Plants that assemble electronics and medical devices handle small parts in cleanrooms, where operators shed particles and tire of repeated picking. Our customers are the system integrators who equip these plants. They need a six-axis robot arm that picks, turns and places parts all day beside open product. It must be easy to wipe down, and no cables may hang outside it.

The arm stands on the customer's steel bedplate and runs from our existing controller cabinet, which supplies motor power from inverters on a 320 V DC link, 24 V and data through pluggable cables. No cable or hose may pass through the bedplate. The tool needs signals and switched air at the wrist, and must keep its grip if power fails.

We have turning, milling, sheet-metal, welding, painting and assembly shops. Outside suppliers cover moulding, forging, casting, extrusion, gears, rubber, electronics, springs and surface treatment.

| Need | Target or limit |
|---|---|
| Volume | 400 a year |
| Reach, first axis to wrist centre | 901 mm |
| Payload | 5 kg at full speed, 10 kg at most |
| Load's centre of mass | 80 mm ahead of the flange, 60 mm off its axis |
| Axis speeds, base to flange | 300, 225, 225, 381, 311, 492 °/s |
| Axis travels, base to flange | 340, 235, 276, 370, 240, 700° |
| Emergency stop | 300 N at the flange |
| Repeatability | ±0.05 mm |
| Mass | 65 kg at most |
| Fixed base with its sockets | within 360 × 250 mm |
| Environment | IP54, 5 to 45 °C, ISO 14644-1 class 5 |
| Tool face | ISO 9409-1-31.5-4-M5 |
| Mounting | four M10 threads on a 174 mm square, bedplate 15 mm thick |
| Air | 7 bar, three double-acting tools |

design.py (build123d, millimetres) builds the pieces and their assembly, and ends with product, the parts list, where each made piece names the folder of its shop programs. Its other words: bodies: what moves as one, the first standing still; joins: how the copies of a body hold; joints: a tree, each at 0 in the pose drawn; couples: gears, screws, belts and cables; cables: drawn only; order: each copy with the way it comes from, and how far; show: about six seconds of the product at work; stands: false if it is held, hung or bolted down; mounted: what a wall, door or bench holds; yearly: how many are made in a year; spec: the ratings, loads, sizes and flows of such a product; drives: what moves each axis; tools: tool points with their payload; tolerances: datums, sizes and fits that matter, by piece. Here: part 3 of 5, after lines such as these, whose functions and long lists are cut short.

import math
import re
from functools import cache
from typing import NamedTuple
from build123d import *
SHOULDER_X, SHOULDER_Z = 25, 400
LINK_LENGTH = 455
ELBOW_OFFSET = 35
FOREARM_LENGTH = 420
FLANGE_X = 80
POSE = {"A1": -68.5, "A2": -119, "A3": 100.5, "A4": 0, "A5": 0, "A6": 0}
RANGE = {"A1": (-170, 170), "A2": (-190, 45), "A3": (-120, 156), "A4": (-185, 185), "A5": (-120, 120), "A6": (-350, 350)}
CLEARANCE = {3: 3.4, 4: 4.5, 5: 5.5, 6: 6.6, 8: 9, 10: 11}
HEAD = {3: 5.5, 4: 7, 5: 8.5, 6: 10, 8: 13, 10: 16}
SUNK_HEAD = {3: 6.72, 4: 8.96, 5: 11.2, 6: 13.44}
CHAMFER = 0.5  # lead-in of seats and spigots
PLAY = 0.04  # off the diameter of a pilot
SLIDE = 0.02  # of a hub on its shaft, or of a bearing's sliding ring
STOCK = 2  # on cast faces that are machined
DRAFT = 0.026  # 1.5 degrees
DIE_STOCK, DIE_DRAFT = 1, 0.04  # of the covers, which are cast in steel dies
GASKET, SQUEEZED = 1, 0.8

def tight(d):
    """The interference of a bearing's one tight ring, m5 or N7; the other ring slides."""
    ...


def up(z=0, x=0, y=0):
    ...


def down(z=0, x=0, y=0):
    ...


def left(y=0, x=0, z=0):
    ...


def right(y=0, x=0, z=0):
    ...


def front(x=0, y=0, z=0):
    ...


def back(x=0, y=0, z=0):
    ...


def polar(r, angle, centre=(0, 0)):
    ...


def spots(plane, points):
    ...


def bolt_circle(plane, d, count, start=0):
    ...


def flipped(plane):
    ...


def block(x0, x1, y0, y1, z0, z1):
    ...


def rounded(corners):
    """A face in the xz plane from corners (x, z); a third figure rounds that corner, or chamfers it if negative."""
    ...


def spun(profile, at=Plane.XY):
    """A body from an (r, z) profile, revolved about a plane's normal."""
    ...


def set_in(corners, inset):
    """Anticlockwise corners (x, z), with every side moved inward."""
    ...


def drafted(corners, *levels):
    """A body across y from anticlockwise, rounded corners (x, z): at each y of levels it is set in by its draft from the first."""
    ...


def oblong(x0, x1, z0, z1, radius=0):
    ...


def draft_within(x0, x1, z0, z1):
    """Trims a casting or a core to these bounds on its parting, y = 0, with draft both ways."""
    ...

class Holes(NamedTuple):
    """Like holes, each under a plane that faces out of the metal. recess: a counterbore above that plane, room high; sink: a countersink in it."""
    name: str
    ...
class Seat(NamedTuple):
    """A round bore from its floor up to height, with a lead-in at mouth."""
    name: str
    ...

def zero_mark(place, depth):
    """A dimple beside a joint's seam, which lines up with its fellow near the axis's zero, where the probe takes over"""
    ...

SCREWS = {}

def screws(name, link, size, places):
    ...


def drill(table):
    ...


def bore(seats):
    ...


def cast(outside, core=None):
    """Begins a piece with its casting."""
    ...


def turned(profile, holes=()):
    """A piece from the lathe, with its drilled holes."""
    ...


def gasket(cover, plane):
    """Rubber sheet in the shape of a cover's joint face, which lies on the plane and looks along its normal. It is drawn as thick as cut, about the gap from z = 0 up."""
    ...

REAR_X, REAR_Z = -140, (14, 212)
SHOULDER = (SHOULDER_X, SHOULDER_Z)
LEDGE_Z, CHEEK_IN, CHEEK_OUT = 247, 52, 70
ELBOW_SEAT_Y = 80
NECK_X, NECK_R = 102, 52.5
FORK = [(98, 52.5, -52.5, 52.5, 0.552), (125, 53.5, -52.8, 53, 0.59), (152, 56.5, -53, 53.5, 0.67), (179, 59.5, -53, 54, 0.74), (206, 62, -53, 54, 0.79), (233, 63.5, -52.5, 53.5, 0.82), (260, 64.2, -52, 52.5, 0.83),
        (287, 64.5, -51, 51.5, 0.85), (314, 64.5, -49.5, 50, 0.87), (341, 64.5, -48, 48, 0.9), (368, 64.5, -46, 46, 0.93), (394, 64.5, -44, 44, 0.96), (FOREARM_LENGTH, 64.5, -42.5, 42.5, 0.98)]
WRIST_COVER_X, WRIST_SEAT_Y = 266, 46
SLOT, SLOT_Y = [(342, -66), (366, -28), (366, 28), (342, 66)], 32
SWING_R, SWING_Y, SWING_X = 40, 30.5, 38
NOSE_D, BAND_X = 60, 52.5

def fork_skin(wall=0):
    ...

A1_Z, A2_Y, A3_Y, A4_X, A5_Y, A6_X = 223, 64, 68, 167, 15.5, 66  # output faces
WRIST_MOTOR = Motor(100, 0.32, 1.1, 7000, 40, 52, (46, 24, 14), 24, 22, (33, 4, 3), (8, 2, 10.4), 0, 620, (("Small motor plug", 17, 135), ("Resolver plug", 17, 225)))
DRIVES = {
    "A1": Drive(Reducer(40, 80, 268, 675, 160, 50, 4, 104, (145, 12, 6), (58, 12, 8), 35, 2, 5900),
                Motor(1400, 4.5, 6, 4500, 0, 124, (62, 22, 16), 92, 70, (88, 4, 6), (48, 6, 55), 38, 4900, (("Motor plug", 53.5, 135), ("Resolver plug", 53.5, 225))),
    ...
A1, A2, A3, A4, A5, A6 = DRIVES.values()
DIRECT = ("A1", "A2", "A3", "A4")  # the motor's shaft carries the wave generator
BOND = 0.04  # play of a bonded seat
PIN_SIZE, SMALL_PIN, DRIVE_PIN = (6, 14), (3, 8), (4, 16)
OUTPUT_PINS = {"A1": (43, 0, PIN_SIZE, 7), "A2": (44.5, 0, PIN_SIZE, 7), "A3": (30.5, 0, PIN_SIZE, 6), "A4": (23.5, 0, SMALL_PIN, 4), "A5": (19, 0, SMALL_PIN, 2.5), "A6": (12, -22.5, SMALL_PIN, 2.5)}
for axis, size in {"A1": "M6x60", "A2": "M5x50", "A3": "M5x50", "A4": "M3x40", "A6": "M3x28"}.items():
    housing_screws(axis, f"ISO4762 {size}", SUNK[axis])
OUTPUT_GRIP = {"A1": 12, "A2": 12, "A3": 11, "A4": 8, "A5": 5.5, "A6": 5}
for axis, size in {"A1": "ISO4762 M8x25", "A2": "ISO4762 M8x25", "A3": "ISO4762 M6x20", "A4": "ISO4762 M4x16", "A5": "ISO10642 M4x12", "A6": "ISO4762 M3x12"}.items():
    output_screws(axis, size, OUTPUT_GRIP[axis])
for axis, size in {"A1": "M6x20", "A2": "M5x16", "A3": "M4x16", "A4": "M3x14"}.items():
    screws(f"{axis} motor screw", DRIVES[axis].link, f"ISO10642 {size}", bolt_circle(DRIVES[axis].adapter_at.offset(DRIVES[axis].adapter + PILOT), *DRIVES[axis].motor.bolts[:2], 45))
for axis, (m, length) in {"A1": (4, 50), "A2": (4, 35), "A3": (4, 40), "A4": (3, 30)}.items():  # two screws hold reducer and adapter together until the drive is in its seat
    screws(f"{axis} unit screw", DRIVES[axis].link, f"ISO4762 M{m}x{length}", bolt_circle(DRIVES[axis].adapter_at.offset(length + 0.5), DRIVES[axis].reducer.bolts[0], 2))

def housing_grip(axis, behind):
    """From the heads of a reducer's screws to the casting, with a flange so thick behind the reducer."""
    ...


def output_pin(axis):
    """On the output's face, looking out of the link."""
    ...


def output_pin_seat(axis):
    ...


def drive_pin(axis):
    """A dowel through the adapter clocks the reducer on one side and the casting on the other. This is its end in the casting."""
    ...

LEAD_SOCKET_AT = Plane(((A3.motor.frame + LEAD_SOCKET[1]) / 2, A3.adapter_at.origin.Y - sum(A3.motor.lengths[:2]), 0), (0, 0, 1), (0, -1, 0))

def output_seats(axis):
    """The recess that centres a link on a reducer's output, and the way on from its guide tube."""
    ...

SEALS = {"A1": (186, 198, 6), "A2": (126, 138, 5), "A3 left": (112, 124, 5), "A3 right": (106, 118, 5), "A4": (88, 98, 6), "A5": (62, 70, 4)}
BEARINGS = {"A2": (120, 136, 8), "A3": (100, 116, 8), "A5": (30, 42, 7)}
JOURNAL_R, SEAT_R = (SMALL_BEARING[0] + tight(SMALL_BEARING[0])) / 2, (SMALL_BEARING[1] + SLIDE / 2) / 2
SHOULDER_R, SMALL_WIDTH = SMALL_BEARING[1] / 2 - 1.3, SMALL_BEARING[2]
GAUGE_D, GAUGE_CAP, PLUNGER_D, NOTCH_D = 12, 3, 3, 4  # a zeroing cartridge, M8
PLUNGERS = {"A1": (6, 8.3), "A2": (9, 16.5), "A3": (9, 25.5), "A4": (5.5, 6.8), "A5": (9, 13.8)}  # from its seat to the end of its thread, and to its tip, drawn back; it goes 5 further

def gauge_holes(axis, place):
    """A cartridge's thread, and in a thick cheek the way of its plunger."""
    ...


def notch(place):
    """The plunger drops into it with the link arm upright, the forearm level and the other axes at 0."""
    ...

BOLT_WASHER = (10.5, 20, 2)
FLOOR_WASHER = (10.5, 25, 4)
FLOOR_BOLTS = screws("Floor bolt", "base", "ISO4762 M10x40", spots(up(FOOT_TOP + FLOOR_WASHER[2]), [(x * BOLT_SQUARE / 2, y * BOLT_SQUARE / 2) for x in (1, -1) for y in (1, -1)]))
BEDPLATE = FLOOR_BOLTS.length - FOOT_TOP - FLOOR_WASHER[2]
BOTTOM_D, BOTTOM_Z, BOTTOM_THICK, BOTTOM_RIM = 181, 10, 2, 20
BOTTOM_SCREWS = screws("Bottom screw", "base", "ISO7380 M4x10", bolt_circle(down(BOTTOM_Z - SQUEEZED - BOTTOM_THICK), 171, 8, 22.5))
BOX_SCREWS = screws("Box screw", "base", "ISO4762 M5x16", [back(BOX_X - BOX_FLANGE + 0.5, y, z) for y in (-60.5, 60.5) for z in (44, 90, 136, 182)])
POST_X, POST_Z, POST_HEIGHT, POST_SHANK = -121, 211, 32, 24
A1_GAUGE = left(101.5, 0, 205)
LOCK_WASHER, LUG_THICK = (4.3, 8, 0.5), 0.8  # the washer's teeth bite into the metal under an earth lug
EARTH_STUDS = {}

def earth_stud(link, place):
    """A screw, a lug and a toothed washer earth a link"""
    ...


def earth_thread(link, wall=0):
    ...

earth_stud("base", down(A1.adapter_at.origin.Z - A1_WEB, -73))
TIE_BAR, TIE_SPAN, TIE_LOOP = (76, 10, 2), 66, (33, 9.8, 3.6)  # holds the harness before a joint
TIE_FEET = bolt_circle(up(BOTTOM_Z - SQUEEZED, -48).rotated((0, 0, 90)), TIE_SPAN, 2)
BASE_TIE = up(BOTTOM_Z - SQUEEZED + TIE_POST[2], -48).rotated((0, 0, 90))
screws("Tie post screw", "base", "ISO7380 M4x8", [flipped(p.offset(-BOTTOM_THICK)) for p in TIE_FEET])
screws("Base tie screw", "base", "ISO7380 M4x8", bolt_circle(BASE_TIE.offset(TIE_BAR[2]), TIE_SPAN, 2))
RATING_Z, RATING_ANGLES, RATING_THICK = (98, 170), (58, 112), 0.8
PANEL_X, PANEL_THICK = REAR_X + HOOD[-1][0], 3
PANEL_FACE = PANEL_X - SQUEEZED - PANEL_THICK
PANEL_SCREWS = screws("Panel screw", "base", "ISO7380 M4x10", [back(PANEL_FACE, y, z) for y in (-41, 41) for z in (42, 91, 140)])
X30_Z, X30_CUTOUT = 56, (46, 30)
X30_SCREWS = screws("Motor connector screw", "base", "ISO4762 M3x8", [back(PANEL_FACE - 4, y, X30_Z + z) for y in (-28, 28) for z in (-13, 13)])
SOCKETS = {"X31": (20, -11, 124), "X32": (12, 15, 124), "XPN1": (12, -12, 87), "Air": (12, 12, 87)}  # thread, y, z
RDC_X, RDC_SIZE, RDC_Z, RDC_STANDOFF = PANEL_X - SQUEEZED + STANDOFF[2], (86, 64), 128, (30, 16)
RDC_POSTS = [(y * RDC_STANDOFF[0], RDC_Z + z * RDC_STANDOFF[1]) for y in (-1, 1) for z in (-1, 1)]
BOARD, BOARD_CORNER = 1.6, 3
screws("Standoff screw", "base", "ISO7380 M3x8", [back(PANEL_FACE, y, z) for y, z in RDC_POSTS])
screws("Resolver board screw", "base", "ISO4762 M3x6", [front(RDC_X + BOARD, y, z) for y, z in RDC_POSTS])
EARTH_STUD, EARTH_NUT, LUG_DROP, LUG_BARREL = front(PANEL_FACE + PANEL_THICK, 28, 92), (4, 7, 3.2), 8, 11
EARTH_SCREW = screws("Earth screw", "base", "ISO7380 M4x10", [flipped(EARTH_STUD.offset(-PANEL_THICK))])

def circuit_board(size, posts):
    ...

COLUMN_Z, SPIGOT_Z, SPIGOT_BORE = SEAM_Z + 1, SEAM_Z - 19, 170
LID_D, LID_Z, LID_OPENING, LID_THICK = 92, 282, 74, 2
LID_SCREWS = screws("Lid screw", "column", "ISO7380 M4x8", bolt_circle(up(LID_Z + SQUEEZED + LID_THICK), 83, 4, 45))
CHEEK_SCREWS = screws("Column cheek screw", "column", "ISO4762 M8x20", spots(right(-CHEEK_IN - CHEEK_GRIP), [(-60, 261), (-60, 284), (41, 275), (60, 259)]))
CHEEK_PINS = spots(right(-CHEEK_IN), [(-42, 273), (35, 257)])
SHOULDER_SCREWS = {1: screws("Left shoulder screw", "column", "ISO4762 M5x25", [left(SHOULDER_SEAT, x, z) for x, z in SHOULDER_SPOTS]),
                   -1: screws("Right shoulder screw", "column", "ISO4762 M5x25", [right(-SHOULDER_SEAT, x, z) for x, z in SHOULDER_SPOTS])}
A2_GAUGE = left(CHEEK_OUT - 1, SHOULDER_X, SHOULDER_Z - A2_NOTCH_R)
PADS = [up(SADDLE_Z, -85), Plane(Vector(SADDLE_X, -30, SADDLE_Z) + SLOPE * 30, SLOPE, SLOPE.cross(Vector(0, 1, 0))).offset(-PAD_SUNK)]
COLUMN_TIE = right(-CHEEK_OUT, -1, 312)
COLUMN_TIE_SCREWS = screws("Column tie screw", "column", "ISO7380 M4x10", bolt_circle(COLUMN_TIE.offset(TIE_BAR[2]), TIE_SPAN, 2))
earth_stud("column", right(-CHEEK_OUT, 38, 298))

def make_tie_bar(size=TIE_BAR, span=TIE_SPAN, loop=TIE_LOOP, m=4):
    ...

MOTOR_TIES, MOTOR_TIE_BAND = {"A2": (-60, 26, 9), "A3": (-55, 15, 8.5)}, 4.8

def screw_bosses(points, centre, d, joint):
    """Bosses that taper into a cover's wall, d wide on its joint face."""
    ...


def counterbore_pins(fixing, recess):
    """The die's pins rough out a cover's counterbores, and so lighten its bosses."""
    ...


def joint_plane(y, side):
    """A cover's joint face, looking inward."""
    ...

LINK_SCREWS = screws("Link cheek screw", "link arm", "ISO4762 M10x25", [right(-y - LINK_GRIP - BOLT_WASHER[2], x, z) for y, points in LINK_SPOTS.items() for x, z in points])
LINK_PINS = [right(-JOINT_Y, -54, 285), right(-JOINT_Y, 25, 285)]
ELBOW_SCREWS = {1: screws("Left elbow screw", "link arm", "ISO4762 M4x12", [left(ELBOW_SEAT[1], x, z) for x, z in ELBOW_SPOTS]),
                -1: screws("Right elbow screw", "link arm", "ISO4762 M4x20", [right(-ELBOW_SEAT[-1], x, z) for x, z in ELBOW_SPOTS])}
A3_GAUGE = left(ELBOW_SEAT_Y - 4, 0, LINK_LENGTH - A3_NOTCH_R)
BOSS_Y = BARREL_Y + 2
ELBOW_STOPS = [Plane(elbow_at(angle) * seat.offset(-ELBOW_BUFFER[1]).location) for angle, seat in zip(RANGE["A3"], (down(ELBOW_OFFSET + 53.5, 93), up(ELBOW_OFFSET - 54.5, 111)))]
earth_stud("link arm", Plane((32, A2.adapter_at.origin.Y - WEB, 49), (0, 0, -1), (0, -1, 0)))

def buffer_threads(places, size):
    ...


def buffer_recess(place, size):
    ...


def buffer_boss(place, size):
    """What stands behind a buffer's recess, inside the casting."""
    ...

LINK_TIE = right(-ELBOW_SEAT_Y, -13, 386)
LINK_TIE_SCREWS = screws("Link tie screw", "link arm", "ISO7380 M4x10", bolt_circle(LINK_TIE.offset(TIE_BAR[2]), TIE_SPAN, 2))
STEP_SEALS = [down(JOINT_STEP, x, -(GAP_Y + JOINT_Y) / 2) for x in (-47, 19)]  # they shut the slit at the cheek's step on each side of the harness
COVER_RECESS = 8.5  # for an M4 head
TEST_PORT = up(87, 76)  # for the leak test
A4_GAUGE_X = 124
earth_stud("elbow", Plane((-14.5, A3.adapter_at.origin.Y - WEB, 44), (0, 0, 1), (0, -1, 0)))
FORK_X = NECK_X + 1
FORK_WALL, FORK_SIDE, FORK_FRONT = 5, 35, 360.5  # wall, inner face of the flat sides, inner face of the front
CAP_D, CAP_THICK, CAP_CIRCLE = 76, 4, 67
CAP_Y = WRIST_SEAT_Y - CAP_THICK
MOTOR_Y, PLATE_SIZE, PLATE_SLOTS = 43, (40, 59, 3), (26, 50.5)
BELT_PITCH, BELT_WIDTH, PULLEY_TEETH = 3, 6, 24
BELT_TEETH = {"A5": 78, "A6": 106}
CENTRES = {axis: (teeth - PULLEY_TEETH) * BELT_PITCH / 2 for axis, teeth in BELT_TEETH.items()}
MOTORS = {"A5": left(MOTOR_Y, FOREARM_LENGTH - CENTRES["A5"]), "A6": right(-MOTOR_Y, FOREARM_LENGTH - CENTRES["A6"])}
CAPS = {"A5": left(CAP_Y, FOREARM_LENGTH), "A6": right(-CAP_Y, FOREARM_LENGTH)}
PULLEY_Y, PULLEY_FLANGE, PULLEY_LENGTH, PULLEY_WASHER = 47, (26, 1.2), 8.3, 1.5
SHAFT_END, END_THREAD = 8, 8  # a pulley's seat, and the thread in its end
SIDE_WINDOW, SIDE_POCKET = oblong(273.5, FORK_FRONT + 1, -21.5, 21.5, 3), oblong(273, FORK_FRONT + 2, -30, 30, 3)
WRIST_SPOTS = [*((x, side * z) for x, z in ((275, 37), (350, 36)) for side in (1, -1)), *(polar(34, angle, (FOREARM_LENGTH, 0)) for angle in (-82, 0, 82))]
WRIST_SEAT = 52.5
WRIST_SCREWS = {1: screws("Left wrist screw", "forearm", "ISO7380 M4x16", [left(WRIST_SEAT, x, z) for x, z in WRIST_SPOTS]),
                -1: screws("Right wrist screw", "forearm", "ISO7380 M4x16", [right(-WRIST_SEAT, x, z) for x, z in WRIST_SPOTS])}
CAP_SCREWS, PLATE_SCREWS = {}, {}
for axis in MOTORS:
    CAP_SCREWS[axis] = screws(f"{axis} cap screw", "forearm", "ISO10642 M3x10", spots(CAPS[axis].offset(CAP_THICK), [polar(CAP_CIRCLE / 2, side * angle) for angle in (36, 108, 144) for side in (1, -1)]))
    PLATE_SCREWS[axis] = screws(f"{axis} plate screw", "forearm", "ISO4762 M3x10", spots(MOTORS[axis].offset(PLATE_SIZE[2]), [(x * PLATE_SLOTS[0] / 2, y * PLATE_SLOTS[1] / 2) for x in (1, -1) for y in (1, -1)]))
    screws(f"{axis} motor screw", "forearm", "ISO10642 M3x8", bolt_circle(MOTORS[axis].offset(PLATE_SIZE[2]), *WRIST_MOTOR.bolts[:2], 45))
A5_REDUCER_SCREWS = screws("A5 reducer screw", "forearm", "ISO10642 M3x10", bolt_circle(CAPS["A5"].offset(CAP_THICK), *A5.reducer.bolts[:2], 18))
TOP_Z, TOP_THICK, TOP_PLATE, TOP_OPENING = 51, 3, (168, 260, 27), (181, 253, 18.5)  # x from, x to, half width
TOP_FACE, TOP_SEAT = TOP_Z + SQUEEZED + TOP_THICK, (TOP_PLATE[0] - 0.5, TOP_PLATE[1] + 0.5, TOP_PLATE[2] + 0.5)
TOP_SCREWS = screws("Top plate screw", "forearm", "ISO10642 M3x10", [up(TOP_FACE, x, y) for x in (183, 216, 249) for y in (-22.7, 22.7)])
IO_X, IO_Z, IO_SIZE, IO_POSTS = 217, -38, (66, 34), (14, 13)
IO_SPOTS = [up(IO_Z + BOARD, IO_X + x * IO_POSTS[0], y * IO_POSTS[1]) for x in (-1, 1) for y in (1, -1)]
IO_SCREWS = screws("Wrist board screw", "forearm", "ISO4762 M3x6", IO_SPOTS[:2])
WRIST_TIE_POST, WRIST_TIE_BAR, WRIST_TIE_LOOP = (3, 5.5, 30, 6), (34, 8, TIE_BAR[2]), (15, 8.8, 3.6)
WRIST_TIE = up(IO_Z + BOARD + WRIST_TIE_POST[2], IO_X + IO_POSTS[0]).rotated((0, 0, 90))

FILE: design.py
screws("Wrist tie screw", "forearm", "ISO7380 M3x8", [p.offset(WRIST_TIE_POST[2] + WRIST_TIE_BAR[2]) for p in IO_SPOTS[2:]])
PLUG_BORE, PLUG_WIDTH = 45, 7
A4_GAUGE = left(51, A4_GAUGE_X)
A5_NOTCH_R = 45
A5_GAUGE = left(WRIST_SEAT_Y - 1, FOREARM_LENGTH - A5_NOTCH_R)
WRIST_BUFFER = (10, 5, 3, 4)
# A buffer meets the nose's band just beyond each end of A5.
WRIST_STOPS = [Plane(Pos(FOREARM_LENGTH, 0, 0) * Rot(0, angle, 0) * facing(0, 60).offset(-NOSE_D / 2 - 0.3 - WRIST_BUFFER[1]).location) for angle, facing in zip(RANGE["A5"], (down, up))]
earth_stud("forearm", Plane((372, -WRIST_SEAT_Y, 19), (0, 0, -1), (0, -1, 0)))
FORK_SEATS = [Seat("seat of the seal", back(FORK_X + SEALS["A4"][2] + 0.5), SEALS["A4"][1], 10, SEALS["A4"][2] + 0.5), Seat("face of the web", back(A4_X - 2), A4.reducer.d + 2, 4), *output_seats("A4"),
              Seat("seat of the plug", front(FORK_FRONT - 1), PLUG_BORE, 8, fit=True),
              *(seat for cap in CAPS.values() for seat in (Seat("seat of the cap", cap, CAP_D + 0.4, 8), Seat("bore of the cheek", cap.offset(SLOT_Y - CAP_Y - 3), A5.reducer.d + PLAY, 20, CAP_Y - SLOT_Y + 3, True)))]
FORK_HOLES = [SCREWS["A4 output screw"].clearance(OUTPUT_GRIP["A4"]), Holes("way to the screws", [front(SLOT[1][0])], PLUG_BORE - 0.5, SLOT[1][0] - A4_X - OUTPUT_GRIP["A4"], "flat", recess=PLUG_BORE + 5, room=3),
              TOP_SCREWS.thread(SQUEEZED + TOP_THICK, 9), IO_SCREWS._replace(places=IO_SPOTS).thread(BOARD)._replace(depth=7, through=False),
              output_pin_seat("A4"), earth_thread("forearm"), buffer_threads(WRIST_STOPS, WRIST_BUFFER), *gauge_holes("A4", A4_GAUGE), *gauge_holes("A5", A5_GAUGE),
              *(s.thread(CAP_THICK, CAP_Y - SLOT_Y) for s in CAP_SCREWS.values()), *(s.thread(PLATE_SIZE[2], MOTOR_Y - FORK_SIDE) for s in PLATE_SCREWS.values()),
              *(s._replace(places=s.places[:4]).thread(WRIST_SEAT - WRIST_SEAT_Y) for s in WRIST_SCREWS.values()),
              *(s._replace(places=s.places[4:]).thread(WRIST_SEAT - CAP_Y, CAP_Y - SLOT_Y) for s in WRIST_SCREWS.values()),
              zero_mark(left(NECK_R + 0.5, FORK_X + 4), 1.2), zero_mark(up(FORK[-1][3], FOREARM_LENGTH, SLOT_Y + 4), 2)]


def top_sketch(size, z, radius):
    x0, x1, half = size
    with BuildSketch(up(z, (x0 + x1) / 2), mode=Mode.PRIVATE) as sketch:
        RectangleRounded(x1 - x0, 2 * half, radius)
    return sketch.sketch


def slot(half, margin=0):
    """The gap between the fork's cheeks."""
    return Solid.extrude(Pos(-margin, -half, 0) * rounded([(*SLOT[0],), (*SLOT[1], 12), (*SLOT[2], 12), (*SLOT[3],), (480, 66), (480, -66)]), (0, 2 * half, 0))


@cache
def fork_casting():
    with BuildPart() as outside:
        add(fork_skin())
        draft_within(FORK_X - 3, 480, -90, 90)
        add([drafted(oblong(WRIST_COVER_X, 480, -90, 90), side * 80, side * (WRIST_SEAT_Y + STOCK)) for side in (1, -1)], mode=Mode.SUBTRACT)
    with BuildPart() as core:
        add(fork_skin(FORK_WALL))
        add(block(A4_X + OUTPUT_GRIP["A4"] + STOCK, 400, -90, 90, -90, 90), mode=Mode.INTERSECT)
        add(slot(90, SLOT[1][0] - FORK_FRONT), mode=Mode.SUBTRACT)
        for side in (1, -1):
            add(block(WRIST_COVER_X - 7, 480, *sorted((side * FORK_SIDE, side * 90)), -90, 90), mode=Mode.SUBTRACT)
            add([Solid.make_cylinder(7, 30, left(side * 45 - 15, x, z)) + block(x - 7, x + 7, side * 45 - 15, side * 45 + 15, *sorted((z, 2 * z))) for x, z in WRIST_SPOTS[:4]], mode=Mode.SUBTRACT)
        add(block(100, TOP_PLATE[1] + 4, -TOP_PLATE[2] - 3, TOP_PLATE[2] + 3, TOP_Z - 9, 90), mode=Mode.SUBTRACT)
        add([Solid.make_cone(4.5, 6, 20, down(IO_Z, p.origin.X, p.origin.Y)) for p in IO_SPOTS], mode=Mode.SUBTRACT)
        add([buffer_boss(place, WRIST_BUFFER) for place in WRIST_STOPS], mode=Mode.SUBTRACT)
        add([buffer_recess(place, WRIST_BUFFER) for place in WRIST_STOPS])
        add(spun([(0, FORK_X - 40), (46.5, FORK_X - 40), (46.5, A4_X - 2 - STOCK, 2.5), (6.5, A4_X - 2 - STOCK), (6.5, 200), (PLUG_BORE / 2 - STOCK, 200), (PLUG_BORE / 2 - STOCK, 380), (0, 380)], front()))
        add(drafted(oblong(*TOP_OPENING[:2], 30, 72), 0, -TOP_OPENING[2], TOP_OPENING[2]))
        add(drafted([(x, z, 5) for x, z, _ in set_in(SIDE_WINDOW, 1)], 0, -WRIST_SEAT_Y - 18, WRIST_SEAT_Y + 18))
        add(drafted([(*SLOT[0],), (480, -66), (480, 66), (*SLOT[3],), (*SLOT[2], 12), (*SLOT[1], 12)], 0, -SLOT_Y, SLOT_Y))
        add(spun([(0, -66), (A5.reducer.d / 2 - 3, -66), (A5.reducer.d / 2 - STOCK, -40), (A5.reducer.d / 2 - STOCK, 40), (A5.reducer.d / 2 - 3, 66), (0, 66)], left(0, FOREARM_LENGTH)))
        draft_within(FORK_X - 32, 490, -80, 80)
    return outside.part, core.part


def make_wrist_fork():
    with BuildPart() as fork:
        cast(*fork_casting())
        split(bisect_by=front(FORK_X))
        add(spun([(NECK_R - CHAMFER, 0), (NECK_R + 3, 0), (NECK_R + 3, 3 + CHAMFER)], front(FORK_X)), mode=Mode.SUBTRACT)
        for side in (1, -1):
            add(block(WRIST_COVER_X - 1, 480, *sorted((side * WRIST_SEAT_Y, side * 90)), -90, 90), mode=Mode.SUBTRACT)
            extrude(Pos(0, side * MOTOR_Y, 0) * rounded(SIDE_POCKET), 9, dir=(0, side, 0), mode=Mode.SUBTRACT)
            extrude(Pos(0, side * (FORK_SIDE - 1), 0) * rounded(SIDE_WINDOW), 12, dir=(0, side, 0), mode=Mode.SUBTRACT)
        extrude(top_sketch(TOP_SEAT, TOP_Z, 6.5), 9, mode=Mode.SUBTRACT)
        bore(FORK_SEATS)
        drill(FORK_HOLES)
    return fork.part


def make_fork_plug():
    """A rubber-coated end cover, drawn as it is sold: tight in its seat. It is prised out to reach the A4 output screws."""
    r = PLUG_BORE / 2 + 0.15
    return turned([(0, PLUG_WIDTH), (0, PLUG_WIDTH - 1.5), (r - 2, PLUG_WIDTH - 1.5), (r - 2, 0), (r, 0, -CHAMFER), (r, PLUG_WIDTH, -CHAMFER)])


# ---------------------------------------------------------------- wrist covers and the top plate
WRIST_WALL, WRIST_BOSS = 4.2, 11.5
BADGE, BADGE_DEPTH = oblong(287, 410, -14, 14, 3), 0.9  # a sunk field for the maker's name


@cache
def wrist_cover_casting(side):
    joint = WRIST_SEAT_Y + SQUEEZED
    with BuildPart() as outside:
        add(fork_skin() & block(200, 480, joint - DIE_STOCK, 90, -90, 90))
        split(bisect_by=Plane((WRIST_COVER_X, joint, 0), z_dir=(1, -DIE_DRAFT, 0)))
        add(drafted(BADGE, 70, 55) - fork_skin(BADGE_DEPTH), mode=Mode.SUBTRACT)
        add(counterbore_pins(WRIST_SCREWS[1], COVER_RECESS), mode=Mode.SUBTRACT)
    with BuildPart() as core:
        add(fork_skin(WRIST_WALL) & block(200, 480, joint - DIE_STOCK - 1, 90, -90, 90))
        split(bisect_by=Plane((WRIST_COVER_X + 6, joint, 0), z_dir=(1, -DIE_DRAFT, 0)))
        add(screw_bosses(WRIST_SPOTS, lambda x, z: (min(x, FOREARM_LENGTH), 0), WRIST_BOSS, joint), mode=Mode.SUBTRACT)
    return [s if side > 0 else s.mirror(Plane.XZ) for s in (outside.part, core.part)]


def wrist_cover_holes(side):
    return [WRIST_SCREWS[side].clearance(WRIST_SEAT - WRIST_SEAT_Y - SQUEEZED, recess=COVER_RECESS)]


@cache
def make_wrist_cover(side):
    with BuildPart() as cover:
        cast(*wrist_cover_casting(side))
        split(bisect_by=joint_plane(WRIST_SEAT_Y + SQUEEZED, side), keep=Keep.BOTTOM)
        drill(wrist_cover_holes(side))
    return cover.part


def make_wrist_gasket():
    return gasket(make_wrist_cover(1), joint_plane(WRIST_SEAT_Y + SQUEEZED, 1))


SOCKET_PAD, SOCKET_PAD_THICK, SOCKET_PAD_SQUEEZED = (221, 253, 15), 2, 1.7  # it seals the user's socket and the exhaust filter
USER_SOCKET, EXHAUST = up(TOP_FACE + SOCKET_PAD_SQUEEZED, 243, 2), up(TOP_FACE + SOCKET_PAD_SQUEEZED, 231, -9)
SOCKET_GRIP = TOP_THICK + SOCKET_PAD_SQUEEZED
SOCKET_HOLES = [Holes("user's socket", [USER_SOCKET.offset(1)], 12.4, SOCKET_GRIP + 1), Holes("exhaust", [EXHAUST.offset(1)], 8.4, SOCKET_GRIP + 1)]
VALVE_X, VALVE_SIZE, VALVE_PITCH = 201, (36, 35, 30), 10.5
VALVE_AT = up(TOP_FACE - TOP_THICK - SQUEEZED, VALVE_X)
VALVE_SCREWS = screws("Valve screw", "forearm", "ISO10642 M3x10", [up(TOP_FACE, VALVE_X + x) for x in (-14.5, 14.5)])
# The six work ports lie in a boss that rises through the top plate, so that M5 fittings up to 10 mm across seat on it
PORT_BOSS, PORT_ROWS = (19, 29, TOP_THICK + SQUEEZED + 0.2), 11
VALVE_THREADS = [VALVE_SCREWS.thread(TOP_THICK + SQUEEZED)._replace(through=True).within(VALVE_AT),
                 Holes("work ports", spots(up(PORT_BOSS[2]), [(x * PORT_ROWS / 2, y * VALVE_PITCH) for x in (-1, 1) for y in (-1, 0, 1)]), 5, 6, "tapped")]
PORT_WINDOW = (VALVE_X - PORT_BOSS[0] / 2 - 0.3, VALVE_X + PORT_BOSS[0] / 2 + 0.3, PORT_BOSS[1] / 2 + 0.3)
PORT_PLUG, TEST_PLUG = (5, 4, 8, 1.5), (8, 8, 12, 3)  # thread, its length, the head's diameter and height
TOP_SINKS = [TOP_SCREWS.clearance(TOP_THICK), VALVE_SCREWS.clearance(TOP_THICK)]


def make_top_plate():
    with BuildPart() as plate:
        extrude(top_sketch(TOP_PLATE, TOP_FACE, 6), -TOP_THICK)
        extrude(top_sketch(PORT_WINDOW, TOP_FACE, 3), -TOP_THICK, mode=Mode.SUBTRACT)
        drill([*SOCKET_HOLES, *TOP_SINKS])
    return plate.part


def make_socket_pad():
    with BuildPart() as sheet:
        extrude(top_sketch(SOCKET_PAD, TOP_FACE + (SOCKET_PAD_SQUEEZED - SOCKET_PAD_THICK) / 2, 6), SOCKET_PAD_THICK)
        drill(SOCKET_HOLES)
    return sheet.part


def make_top_gasket():
    with BuildPart() as sheet:
        extrude(top_sketch(TOP_PLATE, TOP_Z + (SQUEEZED - GASKET) / 2, 6), GASKET)
        extrude(top_sketch(TOP_OPENING, TOP_Z - 1, 4), 3, mode=Mode.SUBTRACT)
        drill([TOP_SCREWS.clearance(9)._replace(sink=0)])
    return sheet.part


def make_valve_block():
    """A manifold with three 5/2 valves, which hangs from z = 0. Each has two coils, and keeps its state without power."""
    length, width, height = VALVE_SIZE
    with BuildPart() as valves:
        Box(length, width, 12, align=(Align.CENTER, Align.CENTER, Align.MAX))
        with GridLocations(0, VALVE_PITCH, 1, 3):
            Box(length, 10, height, align=(Align.CENTER, Align.CENTER, Align.MAX))
        with BuildSketch():
            RectangleRounded(*PORT_BOSS[:2], 3)
        extrude(amount=PORT_BOSS[2])
        drill(VALVE_THREADS)
    return valves.part

def make_valve_gasket():
    length, width, _ = VALVE_SIZE
    with BuildPart() as sheet:
        extrude(top_sketch((VALVE_X - length / 2, VALVE_X + length / 2, width / 2), VALVE_AT.origin.Z + (SQUEEZED - GASKET) / 2, 2), GASKET)
        extrude(top_sketch(PORT_WINDOW, TOP_FACE, 3), -9, mode=Mode.SUBTRACT)
        drill([VALVE_SCREWS.clearance(9)._replace(sink=0)])
    return sheet.part


def make_socket_cap():
    """It screws onto the user's socket."""
    return turned([(6, 4), (8, 4, -0.5), (8, 14), (7.2, 14), (7.2, 22), (8, 22), (8, 34, -1.5), (0, 34), (0, 14), (6, 14)])


def make_cap_ring():
    return turned([(7.2, 14), (8.2, 14), (8.2, 22), (7.2, 22)])


def make_wrist_tie_bar():
    return make_tie_bar(WRIST_TIE_BAR, 2 * IO_POSTS[1], WRIST_TIE_LOOP, 3)


def make_wrist_board():
    return circuit_board(IO_SIZE, IO_POSTS)


# ---------------------------------------------------------------- belt drives
PITCH_R = PULLEY_TEETH * BELT_PITCH / (2 * math.pi)
PULLEY_R, GROOVE = PITCH_R - 0.38, (2, 1.28)  # HTD 3M: over the teeth; width and depth of a groove
PULLEY = [(4.02, 0, -0.3), (PULLEY_FLANGE[0] / 2, 0), (PULLEY_FLANGE[0] / 2, PULLEY_FLANGE[1]), (PULLEY_R, PULLEY_FLANGE[1]), (PULLEY_R, PULLEY_LENGTH), (4.02, PULLEY_LENGTH)]
KEY, KEYWAY_TO = (2, 6), 5  # DIN 6885, square
BELT_Z = PULLEY_FLANGE[1] + 0.5
PULLEYS = {f"{axis} {shaft}": at.offset(PULLEY_Y - abs(at.origin.Y)) for axis in MOTORS for shaft, at in (("rotor", MOTORS[axis]), ("input", CAPS[axis]))}
END_SCREWS = screws("Pulley screw", "forearm", "ISO7380 M3x6", [at.offset(PULLEY_LENGTH + PULLEY_WASHER) for at in PULLEYS.values()])
PLATE_HOLES = [SCREWS["A5 motor screw"].clearance(PLATE_SIZE[2]).within(MOTORS["A5"])]


def make_motor_plate():
    """Its slots let the motor slide to tension the belt."""
    with BuildPart() as plate:
        with BuildSketch():
            RectangleRounded(*PLATE_SIZE[:2], 3)
            Circle(WRIST_MOTOR.pilot / 2 + 0.15, mode=Mode.SUBTRACT)
            with GridLocations(*PLATE_SLOTS, 2, 2):
                SlotCenterToCenter(3, CLEARANCE[3], mode=Mode.SUBTRACT)
        extrude(amount=PLATE_SIZE[2])
        drill(PLATE_HOLES)
    return plate.part


def make_pulley():
    with BuildPart() as pulley:
        add(turned(PULLEY))
        with BuildSketch(up(PULLEY_FLANGE[1])):
            with PolarLocations(PULLEY_R - GROOVE[1] + GROOVE[0] / 2 + 1, PULLEY_TEETH, 180 / PULLEY_TEETH):
                SlotCenterToCenter(2, GROOVE[0])
        extrude(amount=PULLEY_LENGTH, mode=Mode.SUBTRACT)
        add(block(0, KEYWAY_TO, -KEY[0] / 2, KEY[0] / 2, 0, PULLEY_LENGTH), mode=Mode.SUBTRACT)
    return pulley.part


def make_pulley_washer():
    """It clamps a pulley on its shaft, and is the belt's second flange."""
    with BuildPart() as washer:
        with BuildSketch():
            Circle(PULLEY_FLANGE[0] / 2)
            Circle(CLEARANCE[3] / 2, mode=Mode.SUBTRACT)
        extrude(amount=PULLEY_WASHER)
    return washer.part


def make_spacer():
    return turned(SPACER_RING)


def make_belt(axis):
    """From a motor's pulley at the origin to the driven one along x."""
    span, bow = CENTRES[axis], math.pi * PITCH_R

    def point(s, out):
        run, turn = divmod(s, span + bow)
        x, y = (turn, PITCH_R + out) if turn < span else polar(PITCH_R + out, 90 - math.degrees((turn - span) / PITCH_R), (span, 0))
        return (span - x, -y) if run else (x, y)

    tooth = [(-0.95, -0.38), (-0.85, -0.93), (-0.35, -1.52), (0.35, -1.52), (0.85, -0.93), (0.95, -0.38)]
    with BuildPart() as belt:
        with BuildSketch():
            with Locations((span / 2, 0)):
                SlotCenterToCenter(span, 2 * (PITCH_R + 0.8))
            Polygon(*[point((k + 0.5) * BELT_PITCH + s, out) for k in range(BELT_TEETH[axis]) for s, out in tooth][::-1], align=None, mode=Mode.SUBTRACT)
        extrude(amount=BELT_WIDTH)
    return belt.part


def make_key():
    with BuildPart() as key:
        with BuildSketch():
            SlotOverall(KEY[1], KEY[0])
        extrude(amount=KEY[0])
    return key.part


# ---------------------------------------------------------------- swing housing and the A6 shafts
WELL_D, SWING_WELL, REDUCER_WELL = 43, 19.5, A5_Y + 2.5
WEB_OPENING, SWING_ROOM = 22, A5.reducer.d + 1.5
GEAR_MODULE, GEAR_TEETH, GEAR_FACE, GEAR_BACK, GEAR_PIN = 1, 20, 4.5, SWING_WELL, 15  # back face and cross pin from the cones' apex
TRUNNION_AT, TRUNNION_D, TRUNNION_FLANGE, TRUNNION_END = right(-SWING_WELL), 58, 4, WRIST_SEAT_Y - 1 - SWING_WELL
TRUNNION_SCREWS = screws("Trunnion screw", "swing", "ISO10642 M3x10", bolt_circle(TRUNNION_AT.offset(TRUNNION_FLANGE), 49, 4, 45))
SLEEVE_BOSS, SLEEVE_FLANGE = 22, A6_X - A6.reducer.length - SWING_X
A5_BEARING_Y = 30
SWING_SEATS = [*(Seat("seat of the seal", face, SEALS["A5"][1], 8, SEALS["A5"][2] + 0.3) for face in (left(SWING_Y - SEALS["A5"][2] - 0.3), right(SEALS["A5"][2] + 0.3 - SWING_Y))),
               Seat("room for the reducer", left(REDUCER_WELL), SWING_ROOM, 14), output_seats("A5")[0], Seat("room for the cap", TRUNNION_AT.offset(TRUNNION_FLANGE), SWING_ROOM, 12), Seat("seat of the trunnion", TRUNNION_AT, TRUNNION_D, 12, fit=True),
               Seat("room for the gears", right(A5_Y - OUTPUT_GRIP["A5"]), WELL_D, 40), Seat("room for the pinion's teeth", left(A5_Y - OUTPUT_GRIP["A5"] - STOCK - 0.5), WEB_OPENING, 12),
               Seat("seat of the nose", front(8), SLEEVE_BOSS + PLAY, 36, SWING_X - 8, True)]
SWING_HOLES = [SCREWS["A5 output screw"].clearance(OUTPUT_GRIP["A5"]), TRUNNION_SCREWS.thread(TRUNNION_FLANGE), SCREWS["A6 reducer screw"].thread(housing_grip("A6", SLEEVE_FLANGE)),
               output_pin_seat("A5"), notch(left(SWING_Y, -A5_NOTCH_R)), zero_mark(up(SWING_R, 0, SWING_Y - 4), 1.7)]


@cache
def swing_casting():
    half = SWING_Y + STOCK
    with BuildPart() as outside:
        add(spun([(0, -half), (SWING_R - DRAFT * half, -half), (SWING_R, 0), (SWING_R - DRAFT * half, half), (0, half)], Plane((0, 0, 0), (-1, 0, 0), (0, 1, 0))))
        add(Solid.make_cylinder(NOSE_D / 2, 50, front()))
        add(drafted(oblong(-A5_NOTCH_R - 5, -30, -6, 6, 4), 0, -half, half))  # a rib for the zeroing notch
        draft_within(-55, SWING_X + 2.5, -50, 50)
    r, well, opening, floor = TRUNNION_D / 2 - STOCK, WELL_D / 2 - STOCK, WEB_OPENING / 2 - STOCK, A5_Y - OUTPUT_GRIP["A5"] - STOCK
    core = spun([(0, -half - 14), (r - 3, -half - 14), (r, -half), (r, -SWING_WELL - STOCK, 2), (well, -SWING_WELL - STOCK), (well, floor, 2), (opening, floor), (opening, REDUCER_WELL + STOCK),
                 (r, REDUCER_WELL + STOCK, 2), (r, half), (r - 3, half + 14), (0, half + 14)], left())
    return outside.part, core


def make_swing_housing():
    with BuildPart() as swing:
        cast(*swing_casting())
        add(block(-55, SWING_X, -SWING_Y, SWING_Y, -50, 50), mode=Mode.INTERSECT)
        bore(SWING_SEATS)
        drill(SWING_HOLES)
    return swing.part


TRUNNION_R, CAP_SEAT_R = (BEARINGS["A5"][0] + tight(BEARINGS["A5"][0])) / 2, (BEARINGS["A5"][1] + SLIDE) / 2
TRUNNION = [(SEAT_R, 0, -0.3), (TRUNNION_D / 2 - PLAY / 2, 0, -CHAMFER), (TRUNNION_D / 2 - PLAY / 2, TRUNNION_FLANGE), (16.8, TRUNNION_FLANGE), (16.8, A5_BEARING_Y - SWING_WELL), (TRUNNION_R, A5_BEARING_Y - SWING_WELL),
            (TRUNNION_R, TRUNNION_END, -CHAMFER), (SEAT_R, TRUNNION_END, -0.3), (SEAT_R, TRUNNION_END - SMALL_WIDTH), (SHOULDER_R, TRUNNION_END - SMALL_WIDTH), (SHOULDER_R, SMALL_WIDTH), (SEAT_R, SMALL_WIDTH)]
TRUNNION_HOLES = [TRUNNION_SCREWS.clearance(TRUNNION_FLANGE).within(TRUNNION_AT)]


def make_trunnion():
    return turned(TRUNNION, TRUNNION_HOLES)


def cap_holes(axis):
    covers = WRIST_SCREWS[1 if axis == "A5" else -1]
    table = [CAP_SCREWS[axis].clearance(CAP_THICK), covers._replace(places=covers.places[4:]).clearance(CAP_THICK, WRIST_SEAT - WRIST_SEAT_Y), *[A5_REDUCER_SCREWS.clearance(CAP_THICK)] * (axis == "A5")]
    return [holes.within(CAPS[axis]) for holes in table]


CAP_BEARING = -2.5  # the A5 input's bearing, from the cap's seat
SPACER = PULLEY_Y - CAP_Y - CAP_BEARING - SMALL_WIDTH  # between that bearing and its pulley
SPACER_RING = [(4.05, 0), (5.2, 0), (5.2, SPACER), (4.05, SPACER)]
CAP_PILOT = A5.reducer.cup + 1.5 - PLAY / 2
CAP_SPIGOT, CAP_FLOOR = SWING_Y - SEALS["A5"][2] - 1 - CAP_Y, A5_BEARING_Y + BEARINGS["A5"][2] + 0.3 - CAP_Y  # the bearing stands clear of the floor
CAP_PROFILES = {"A5": [(SEAT_R, CAP_BEARING, -0.3), (CAP_PILOT, CAP_BEARING, -CHAMFER), (CAP_PILOT, 0), (CAP_D / 2, 0, -0.3), (CAP_D / 2, CAP_THICK), (SHOULDER_R, CAP_THICK), (SHOULDER_R, CAP_BEARING + SMALL_WIDTH), (SEAT_R, CAP_BEARING + SMALL_WIDTH)],
                "A6": [(CAP_SEAT_R, CAP_SPIGOT, -CHAMFER), (SEALS["A5"][0] / 2, CAP_SPIGOT, -CHAMFER), (SEALS["A5"][0] / 2, 0), (CAP_D / 2, 0, -0.3), (CAP_D / 2, CAP_THICK), (19.3, CAP_THICK), (19.3, CAP_FLOOR),
                       (CAP_SEAT_R, CAP_FLOOR)]}


def make_cap(axis):
    """The left cap carries the A5 reducer, the right one the swing housing's bearing."""
    return turned(CAP_PROFILES[axis], cap_holes(axis))


GEAR_END = 8  # a gear's shaft ends so far from the apex
PINION_COLLAR, CROSS_COLLAR = SWING_X + SLEEVE_FLANGE - 1, SWING_WELL + TRUNNION_END
RELIEF_R = 3.9


def shaft_relief(collar):
    return GEAR_BACK + SMALL_WIDTH, collar - SMALL_WIDTH


def shaft_profile(collar, length):
    """Journals for the gear and two bearings with a relief between them, a collar from one height to another, and a keyed end of this length."""
    start, end = shaft_relief(collar[0])
    relief = [(JOURNAL_R, start), (RELIEF_R, start + 1), (RELIEF_R, end - 1), (JOURNAL_R, end)]
    return [(0, GEAR_END), (JOURNAL_R, GEAR_END, -0.4), *relief, (JOURNAL_R, collar[0]), (5.2, collar[0]), (5.2, collar[1]), (4, collar[1]), (4, collar[1] + length, -0.4), (0, collar[1] + length)]


CROSS_SHAFT, PINION_SHAFT = shaft_profile((CROSS_COLLAR, PULLEY_Y), SHAFT_END), shaft_profile((PINION_COLLAR, PINION_COLLAR + 4.4), 8.6)
KEY_SEATS = {shaft: Plane((2.8, 0, z), (0, 0, 1), (1, 0, 0)) for shaft, z in (("cross", PULLEY_Y + SHAFT_END / 2), ("pinion", PINION_COLLAR + 8.7), ("A5", A5_Y - PULLEY_Y - SHAFT_END / 2))}
CROSS_PIN, CROSS_PIN_WALL, CROSS_PIN_SLOT = (3, 14), 0.6, 0.4  # a spring pin, which keeps its grip in a shaft that spins and reverses
PIN_HOLE = Holes("cross pin", [front(JOURNAL_R, 0, GEAR_PIN)], CROSS_PIN[0], 2 * JOURNAL_R, "reamed")
END_HOLE = Holes("end screw", [up(PULLEY_Y + SHAFT_END)], 3, 6.5, "tapped", False)


def key_seat(plane):
    with BuildSketch(plane, mode=Mode.PRIVATE) as seat:
        SlotOverall(KEY[1], KEY[0])
    extrude(seat.sketch, 3, mode=Mode.SUBTRACT)


def gear_shaft(profile, seat, holes):
    with BuildPart() as shaft:
        add(turned(profile, holes))
        key_seat(seat)
    return shaft.part


def make_cross_shaft():
    return gear_shaft(CROSS_SHAFT, KEY_SEATS["cross"], [PIN_HOLE, END_HOLE])


def make_pinion_shaft():
    return gear_shaft(PINION_SHAFT, KEY_SEATS["pinion"], [PIN_HOLE])


def make_mitre_gear():
    """The cones' apex lies at the origin; the teeth have the involute of the back cone."""
    r, slant = GEAR_MODULE * GEAR_TEETH / 2, math.sqrt(0.5)
    back_r, toe = r / slant, 1 - GEAR_FACE * slant / r
    on_back = lambda h, scale=1: ((r + h * slant) * scale, (r - h * slant) * scale)
    involute = lambda radius: math.tan(a := math.acos(min(1, back_r * math.cos(math.radians(20)) / radius))) - a

    def gap(scale):
        flank = [(h, ((math.pi * GEAR_MODULE / 4 + 0.05) / back_r + involute(back_r + h) - involute(back_r)) / slant) for h in (-1.25, -0.8, -0.4, 0, 0.4, 0.8, 1.2)]
        points = [(h, -angle) for h, angle in flank[::-1]] + flank
        return Wire.make_polygon([(on_back(h, scale)[0], on_back(h, scale)[0] * math.tan(angle), on_back(h, scale)[1]) for h, angle in points])

    with BuildPart() as gear:
        add(spun([(JOURNAL_R, on_back(-1.6, toe)[1]), on_back(-1.6, toe), on_back(1, toe), on_back(1), on_back(-2.5), (7.5, on_back(-2.5)[1]), (7.5, GEAR_BACK - 0.5), (5.2, GEAR_BACK - 0.5), (5.2, GEAR_BACK), (JOURNAL_R, GEAR_BACK)]))
        cutter = Solid.make_loft([gap(toe - 0.05), gap(1.05)], ruled=True)
        add([Rot(0, 0, (k + 0.5) * 360 / GEAR_TEETH) * cutter for k in range(GEAR_TEETH)], mode=Mode.SUBTRACT)
        drill([PIN_HOLE._replace(places=[front(8, 0, GEAR_PIN)], depth=16)])
    return gear.part


# ---------------------------------------------------------------- nose and tool flange
NOSE_BORE = A6.reducer.d / 2 + PLAY / 2
SLEEVE_FLOOR = SWING_X + SLEEVE_FLANGE
NOSE_SLEEVE = [(SEAT_R, GEAR_BACK, -0.3), (SLEEVE_BOSS / 2, GEAR_BACK, -CHAMFER), (SLEEVE_BOSS / 2, SWING_X), (NOSE_D / 2, SWING_X, -0.3), (NOSE_D / 2, BAND_X), (NOSE_BORE, BAND_X, -CHAMFER), (NOSE_BORE, SLEEVE_FLOOR),
               (SEAT_R, SLEEVE_FLOOR, -0.3), (SEAT_R, PINION_COLLAR - SMALL_WIDTH), (SHOULDER_R, PINION_COLLAR - SMALL_WIDTH), (SHOULDER_R, GEAR_BACK + SMALL_WIDTH), (SEAT_R, GEAR_BACK + SMALL_WIDTH)]
SLEEVE_HOLES = [SCREWS["A6 reducer screw"].clearance(SLEEVE_FLANGE, housing_grip("A6", 0)).within(front()),
                zero_mark(up(NOSE_D / 2, BAND_X - 4), 0.4).within(front())]  # the hole for the tool's pin is its fellow
NOSE_BAND = [((A6.reducer.d + BOND) / 2, BAND_X, -0.4), (NOSE_D / 2, BAND_X), (NOSE_D / 2, A6_X - 0.3), ((A6.reducer.d + BOND) / 2, A6_X - 0.3)]
# The tool's face is ISO 9409-1-31.5-4-M5, with three more threads.
TOOL_CIRCLE, TOOL_SPIGOT, TOOL_RECESS, TOOL_SHOULDER, LIP_D = 31.5, 40, 20, 77, 63
FLANGE_FLOOR, FLANGE_COLLAR = A6_X + OUTPUT_GRIP["A6"], 42.5
FLANGE = [(3.5, A6_X), (A6.reducer.output / 2 + PLAY / 2, A6_X), (A6.reducer.output / 2 + PLAY / 2, A6_X - 2.5, -0.3), (FLANGE_COLLAR / 2, A6_X - 2.5), (FLANGE_COLLAR / 2, A6_X), (NOSE_D / 2, A6_X, -0.3), (NOSE_D / 2, TOOL_SHOULDER - 2),
          (LIP_D / 2, TOOL_SHOULDER - 2, -0.3), (LIP_D / 2, TOOL_SHOULDER, -CHAMFER), (TOOL_SPIGOT / 2, TOOL_SHOULDER), (TOOL_SPIGOT / 2, FLANGE_X, -CHAMFER), (TOOL_RECESS / 2, FLANGE_X, -CHAMFER), (TOOL_RECESS / 2, FLANGE_FLOOR), (3.5, FLANGE_FLOOR)]
TOOL_SPOTS = bolt_circle(up(FLANGE_X), TOOL_CIRCLE, 8, 90)
FLANGE_HOLES = [Holes("tool's screws", TOOL_SPOTS[1:], 5, 8, "tapped", False), Holes("tool's pin", TOOL_SPOTS[:1], 5, 6, "reamed", False), SCREWS["A6 output screw"].clearance(OUTPUT_GRIP["A6"]).within(front()),
                output_pin_seat("A6").within(front())]


def make_nose_sleeve():
    return turned(NOSE_SLEEVE, SLEEVE_HOLES)


def make_nose_band():
    return turned(NOSE_BAND)


def make_flange():
    return turned(FLANGE, FLANGE_HOLES)


# ---------------------------------------------------------------- standard parts
@cache
def make_screw(standard, m, length):
    r, tip = m / 2, min(0.12 * m, 0.6)
    shank = [(0, -length), (r, -length, -tip)]
    if standard == "ISO4762":
        head, top, key = [(r, 0), (HEAD[m] / 2, 0), (HEAD[m] / 2, m, -0.09 * m), (0, m)], m, {3: 2.5, 4: 3, 5: 4, 6: 5, 8: 6, 10: 8}[m]
    elif standard == "ISO7380":
        head, top, key = [(r, 0), (0.95 * m, 0), (0.95 * m, 0.08 * m), (0.86 * m, 0.22 * m), (0.65 * m, 0.41 * m), (0.39 * m, 0.55 * m), (0, 0.55 * m)], 0.55 * m, {3: 2, 4: 2.5}[m]
    else:
        head, top, key = [(r, r - SUNK_HEAD[m] / 2), (SUNK_HEAD[m] / 2, 0), (0, 0)], 0, {3: 2, 4: 2.5, 5: 3, 6: 4}[m]
    with BuildPart() as screw:
        add(spun(shank + head))
        with BuildSketch(up(top)):
            RegularPolygon(key / 2, 6, major_radius=False)
        extrude(amount=-0.55 * m if standard == "ISO4762" else -0.35 * m, mode=Mode.SUBTRACT)
    return screw.part


def make_washer(bore_d, d, thick):
    return turned([(bore_d / 2, 0), (d / 2, 0), (d / 2, thick), (bore_d / 2, thick)])


def make_pin(d, length):
    return turned([(0, 0), (d / 2, 0, -0.1 * d), (d / 2, length, -0.1 * d), (0, length)])


def make_cross_pin():
    """It is drawn as it sits in its hole, with the slot in the line of the load."""
    r, length = CROSS_PIN[0] / 2, CROSS_PIN[1]
    with BuildPart() as pin:
        add(turned([(r - CROSS_PIN_WALL, 0), (r, 0, -0.3), (r, length, -0.3), (r - CROSS_PIN_WALL, length)]))
        add(block(0, r, -CROSS_PIN_SLOT / 2, CROSS_PIN_SLOT / 2, 0, length), mode=Mode.SUBTRACT)
    return pin.part


def make_zeroing_cartridge(axis):
    """Under its cap; a spring draws the plunger back until the probe is screwed on."""
    (thread, plunger), r = PLUNGERS[axis], PLUNGER_D / 2
    return turned([(0, -plunger), (r, -plunger, -1), (r, -thread), (4, -thread, -0.5), (4, 0), (GAUGE_D / 2, 0), (GAUGE_D / 2, GAUGE_CAP, -0.8), (0, GAUGE_CAP)])


def make_screw_plug(thread, length, d, height):
    with BuildPart() as plug:
        add(spun([(0, -length), (thread / 2, -length, -0.5), (thread / 2, 0), (d / 2, 0), (d / 2, height, -0.5), (0, height)]))
        with BuildSketch(up(height)):
            RegularPolygon(thread / 4, 6, major_radius=False)
        extrude(amount=-2.5, mode=Mode.SUBTRACT)
    return plug.part


# ---------------------------------------------------------------- where everything stands
FRAMES = {"base": Pos(0, 0, BEDPLATE) * Rot(0, 0, -90)}
FRAMES["column"] = FRAMES["base"] * Rot(0, 0, -POSE["A1"])
FRAMES["link arm"] = FRAMES["column"] * Pos(SHOULDER_X, 0, SHOULDER_Z) * Rot(0, POSE["A2"] + 90, 0)
FRAMES["elbow"] = FRAMES["link arm"] * Pos(0, 0, LINK_LENGTH) * Rot(0, POSE["A3"] - 90, 0)
FRAMES["forearm"] = FRAMES["elbow"] * Pos(0, 0, ELBOW_OFFSET)
FRAMES["swing"] = FRAMES["flange"] = FRAMES["forearm"] * Pos(FOREARM_LENGTH, 0, 0)
CROSS, PINION = right(), front().rotated((180 / GEAR_TEETH, 0, 0))
SPINDLES = {**{f"{axis} rotor": (DRIVES[axis].link, DRIVES[axis].adapter_at) for axis in DIRECT}, **{f"{axis} rotor": ("forearm", at) for axis, at in MOTORS.items()},
            "A5 input": ("forearm", CAPS["A5"]), "A6 input": ("swing", right(-CAP_Y)), "A6 pinion": ("swing", PINION)}  # fast shafts: the link that bears each, and its axis
FRAMES |= {body: FRAMES[link] for body, (link, _) in SPINDLES.items()}


def on(body, *planes, link=None):
    """Copies that move with a body, each on a plane of its link."""
    return [(body, FRAMES[link or body] * plane.location) for plane in planes or [Plane.XY]]


def inside(plane, local):
    return Plane(plane.location * local.location)


def motor_name(axis):
    return axis if axis in DIRECT else "Wrist"


EARTH_POINTS = [("base", EARTH_STUD), *EARTH_STUDS.items()]
PLACES = {
    "Base": on("base"), "Bottom gasket": on("base", down(BOTTOM_Z + (GASKET - SQUEEZED) / 2)), "Bottom plate": on("base", down(BOTTOM_Z - SQUEEZED)),
    "Rating plate": on("base", up().rotated((0, 0, RATING_ANGLES[0]))), "Stop post": on("base", up(POST_Z, POST_X)), "Stop buffer": on("base", up(POST_Z, POST_X)),
    "Floor washer": on("base", *(p.offset(-FLOOR_WASHER[2]) for p in FLOOR_BOLTS.places)), "Washer": on("link arm", *(p.offset(-BOLT_WASHER[2]) for p in LINK_SCREWS.places)),
    "Connector box": on("base"), "Box gasket": on("base", back(REAR_X)), "Panel gasket": on("base", front(PANEL_X - (SQUEEZED + GASKET) / 2)), "Interface plate": on("base"), "Motor connector": on("base", back(PANEL_FACE, 0, X30_Z)),
    "Data socket": on("base", back(PANEL_FACE, *SOCKETS["X31"][1:])), "Data socket nut": on("base", front(PANEL_FACE + PANEL_THICK, *SOCKETS["X31"][1:])),
    "Probe socket": on("base", back(PANEL_FACE, *SOCKETS["X32"][1:])), "Signal socket": on("base", back(PANEL_FACE, *SOCKETS["XPN1"][1:])),
    "User socket": on("forearm", USER_SOCKET), "Air inlet": on("base", back(PANEL_FACE, *SOCKETS["Air"][1:])),
    "Socket nut": on("base", *(front(PANEL_FACE + PANEL_THICK, *SOCKETS[s][1:]) for s in ("X32", "XPN1", "Air"))) + on("forearm", flipped(USER_SOCKET.offset(-SOCKET_GRIP))),
    "Lock washer": [copy for link, at in EARTH_POINTS for copy in on(link, at)], "Earth lug": [copy for link, at in EARTH_POINTS[:-1] for copy in on(link, at.offset(LOCK_WASHER[2]))],
    "Flat earth lug": on("forearm", EARTH_STUDS["forearm"].offset(LOCK_WASHER[2])),
    "Earth nut": on("base", EARTH_STUD.offset(LOCK_WASHER[2] + LUG_THICK)), "Tie post": on("base", *TIE_FEET),
    "Standoff": on("base", *(front(PANEL_FACE + PANEL_THICK, y, z) for y, z in RDC_POSTS)), "Resolver board": on("base", front(RDC_X, 0, RDC_Z)),
    "A1 zeroing cartridge": on("base", A1_GAUGE), "A2 zeroing cartridge": on("column", A2_GAUGE), "A3 zeroing cartridge": on("link arm", A3_GAUGE),
    "A4 zeroing cartridge": on("forearm", A4_GAUGE), "A5 zeroing cartridge": on("forearm", A5_GAUGE),
    "Elbow buffer": on("link arm", *ELBOW_STOPS), "Wrist buffer": on("forearm", *WRIST_STOPS), "Lead socket": on("elbow", LEAD_SOCKET_AT), "Socket pad": on("forearm"),
    "Test plug": on("elbow", TEST_PORT), "Step seal": on("link arm", *STEP_SEALS),
    "Column": on("column"), "Lid gasket": on("column", up(LID_Z + (SQUEEZED - GASKET) / 2)), "Column lid": on("column", up(LID_Z + SQUEEZED)), "Stop pad": on("column", *PADS), "Column cheek": on("column"),
    "Dowel pin": on("column", *(p.offset(-PIN_SIZE[1] / 2) for p in CHEEK_PINS)) + on("link arm", *(p.offset(-PIN_SIZE[1] / 2) for p in LINK_PINS)),
    "Left shoulder cover": on("column"), "Right shoulder cover": on("column"), "Shoulder gasket": on("column", left(CHEEK_OUT)), "Cheek gasket": on("column", right(-CHEEK_OUT)),
    "Link arm": on("link arm"), "Link cheek": on("link arm"), "Left elbow cover": on("link arm"), "Right elbow cover": on("link arm"), "Elbow gasket": on("link arm", left(ELBOW_SEAT_Y), left(-ELBOW_SEAT_Y - SQUEEZED)),
    "Elbow housing": on("elbow"), "Wrist fork": on("forearm"), "Fork plug": on("forearm", front(FORK_FRONT)),
    "Left wrist cover": on("forearm"), "Right wrist cover": on("forearm"), "Wrist gasket": on("forearm", left(WRIST_SEAT_Y), left(-WRIST_SEAT_Y - SQUEEZED)),
    "Top gasket": on("forearm"), "Top plate": on("forearm"), "Valve gasket": on("forearm"), "Valve block": on("forearm", VALVE_AT),
    "Port plug": on("forearm", *(inside(VALVE_AT, p) for p in VALVE_THREADS[1].places)), "Wrist board": on("forearm", up(IO_Z, IO_X)),
    "Socket cap": on("forearm", USER_SOCKET), "Cap ring": on("forearm", USER_SOCKET), "Exhaust filter": on("forearm", EXHAUST), "Exhaust nut": on("forearm", flipped(EXHAUST.offset(-SOCKET_GRIP))),
    "Motor plate": on("forearm", *MOTORS.values()), "A5 cap": on("forearm", CAPS["A5"]), "A6 cap": on("forearm", CAPS["A6"]), "Spacer": on("A5 input", PULLEYS["A5 input"].offset(-SPACER)),
    "Pulley": [copy for body, at in PULLEYS.items() for copy in on(body, at, link="forearm")],
    "Pulley washer": [copy for body, at in PULLEYS.items() for copy in on(body, at.offset(PULLEY_LENGTH), link="forearm")],
    "A5 belt": on("forearm", PULLEYS["A5 rotor"].offset(BELT_Z)), "A6 belt": on("forearm", PULLEYS["A6 rotor"].offset(BELT_Z)),
    "Swing housing": on("swing"), "Trunnion": on("swing", TRUNNION_AT), "Nose sleeve": on("swing", front()), "Nose band": on("swing", front()),
    "Cross shaft": on("A6 input", CROSS), "Pinion shaft": on("A6 pinion", PINION), "Mitre gear": on("A6 input", CROSS) + on("A6 pinion", PINION),
    "Cross pin": [copy for body, at in (("A6 input", CROSS), ("A6 pinion", PINION)) for copy in on(body, inside(at, front(-CROSS_PIN[1] / 2, 0, GEAR_PIN)))],
    "Key": on("A6 input", inside(CROSS, KEY_SEATS["cross"])) + on("A6 pinion", inside(PINION, KEY_SEATS["pinion"])) + on("A5 input", inside(A5.at, KEY_SEATS["A5"])),
    "Tie bar": on("column", COLUMN_TIE) + on("link arm", LINK_TIE) + on("base", BASE_TIE),
    "Cable tie": on("column", COLUMN_TIE) + on("link arm", flipped(LINK_TIE.offset(TIE_BAR[2]))) + on("base", BASE_TIE),

    "Wrist tie post": on("forearm", *IO_SPOTS[2:]), "Wrist tie bar": on("forearm", WRIST_TIE), "Wrist cable tie": on("forearm", WRIST_TIE),
    **{f"{axis} cable tie": on(DRIVES[axis].link, right(y)) for axis, (y, _, _) in MOTOR_TIES.items()},
    "Flange": on("flange", front()), "Drive pin": [copy for axis in DIRECT for copy in on(DRIVES[axis].link, drive_pin(axis))],
    **{name: [copy for axis in axes for copy in on(DRIVES[axis].driven, output_pin(axis).offset(-OUTPUT_PINS[axis][3]))]
       for name, axes in (("Output pin", ("A1", "A2", "A3")), ("Wrist pin", ("A4", "A5")), ("Flange pin", ("A6",)))},
    "A1 wear sleeve": on("column", down(COLUMN_Z)), "A2 wear sleeve": on("column", left(-CHEEK_IN, *SHOULDER)),
    "A3 wear sleeve": on("link arm", left(-BOSS_Y, 0, LINK_LENGTH)), "A4 wear sleeve": on("elbow", front(NECK_X, 0, ELBOW_OFFSET)),
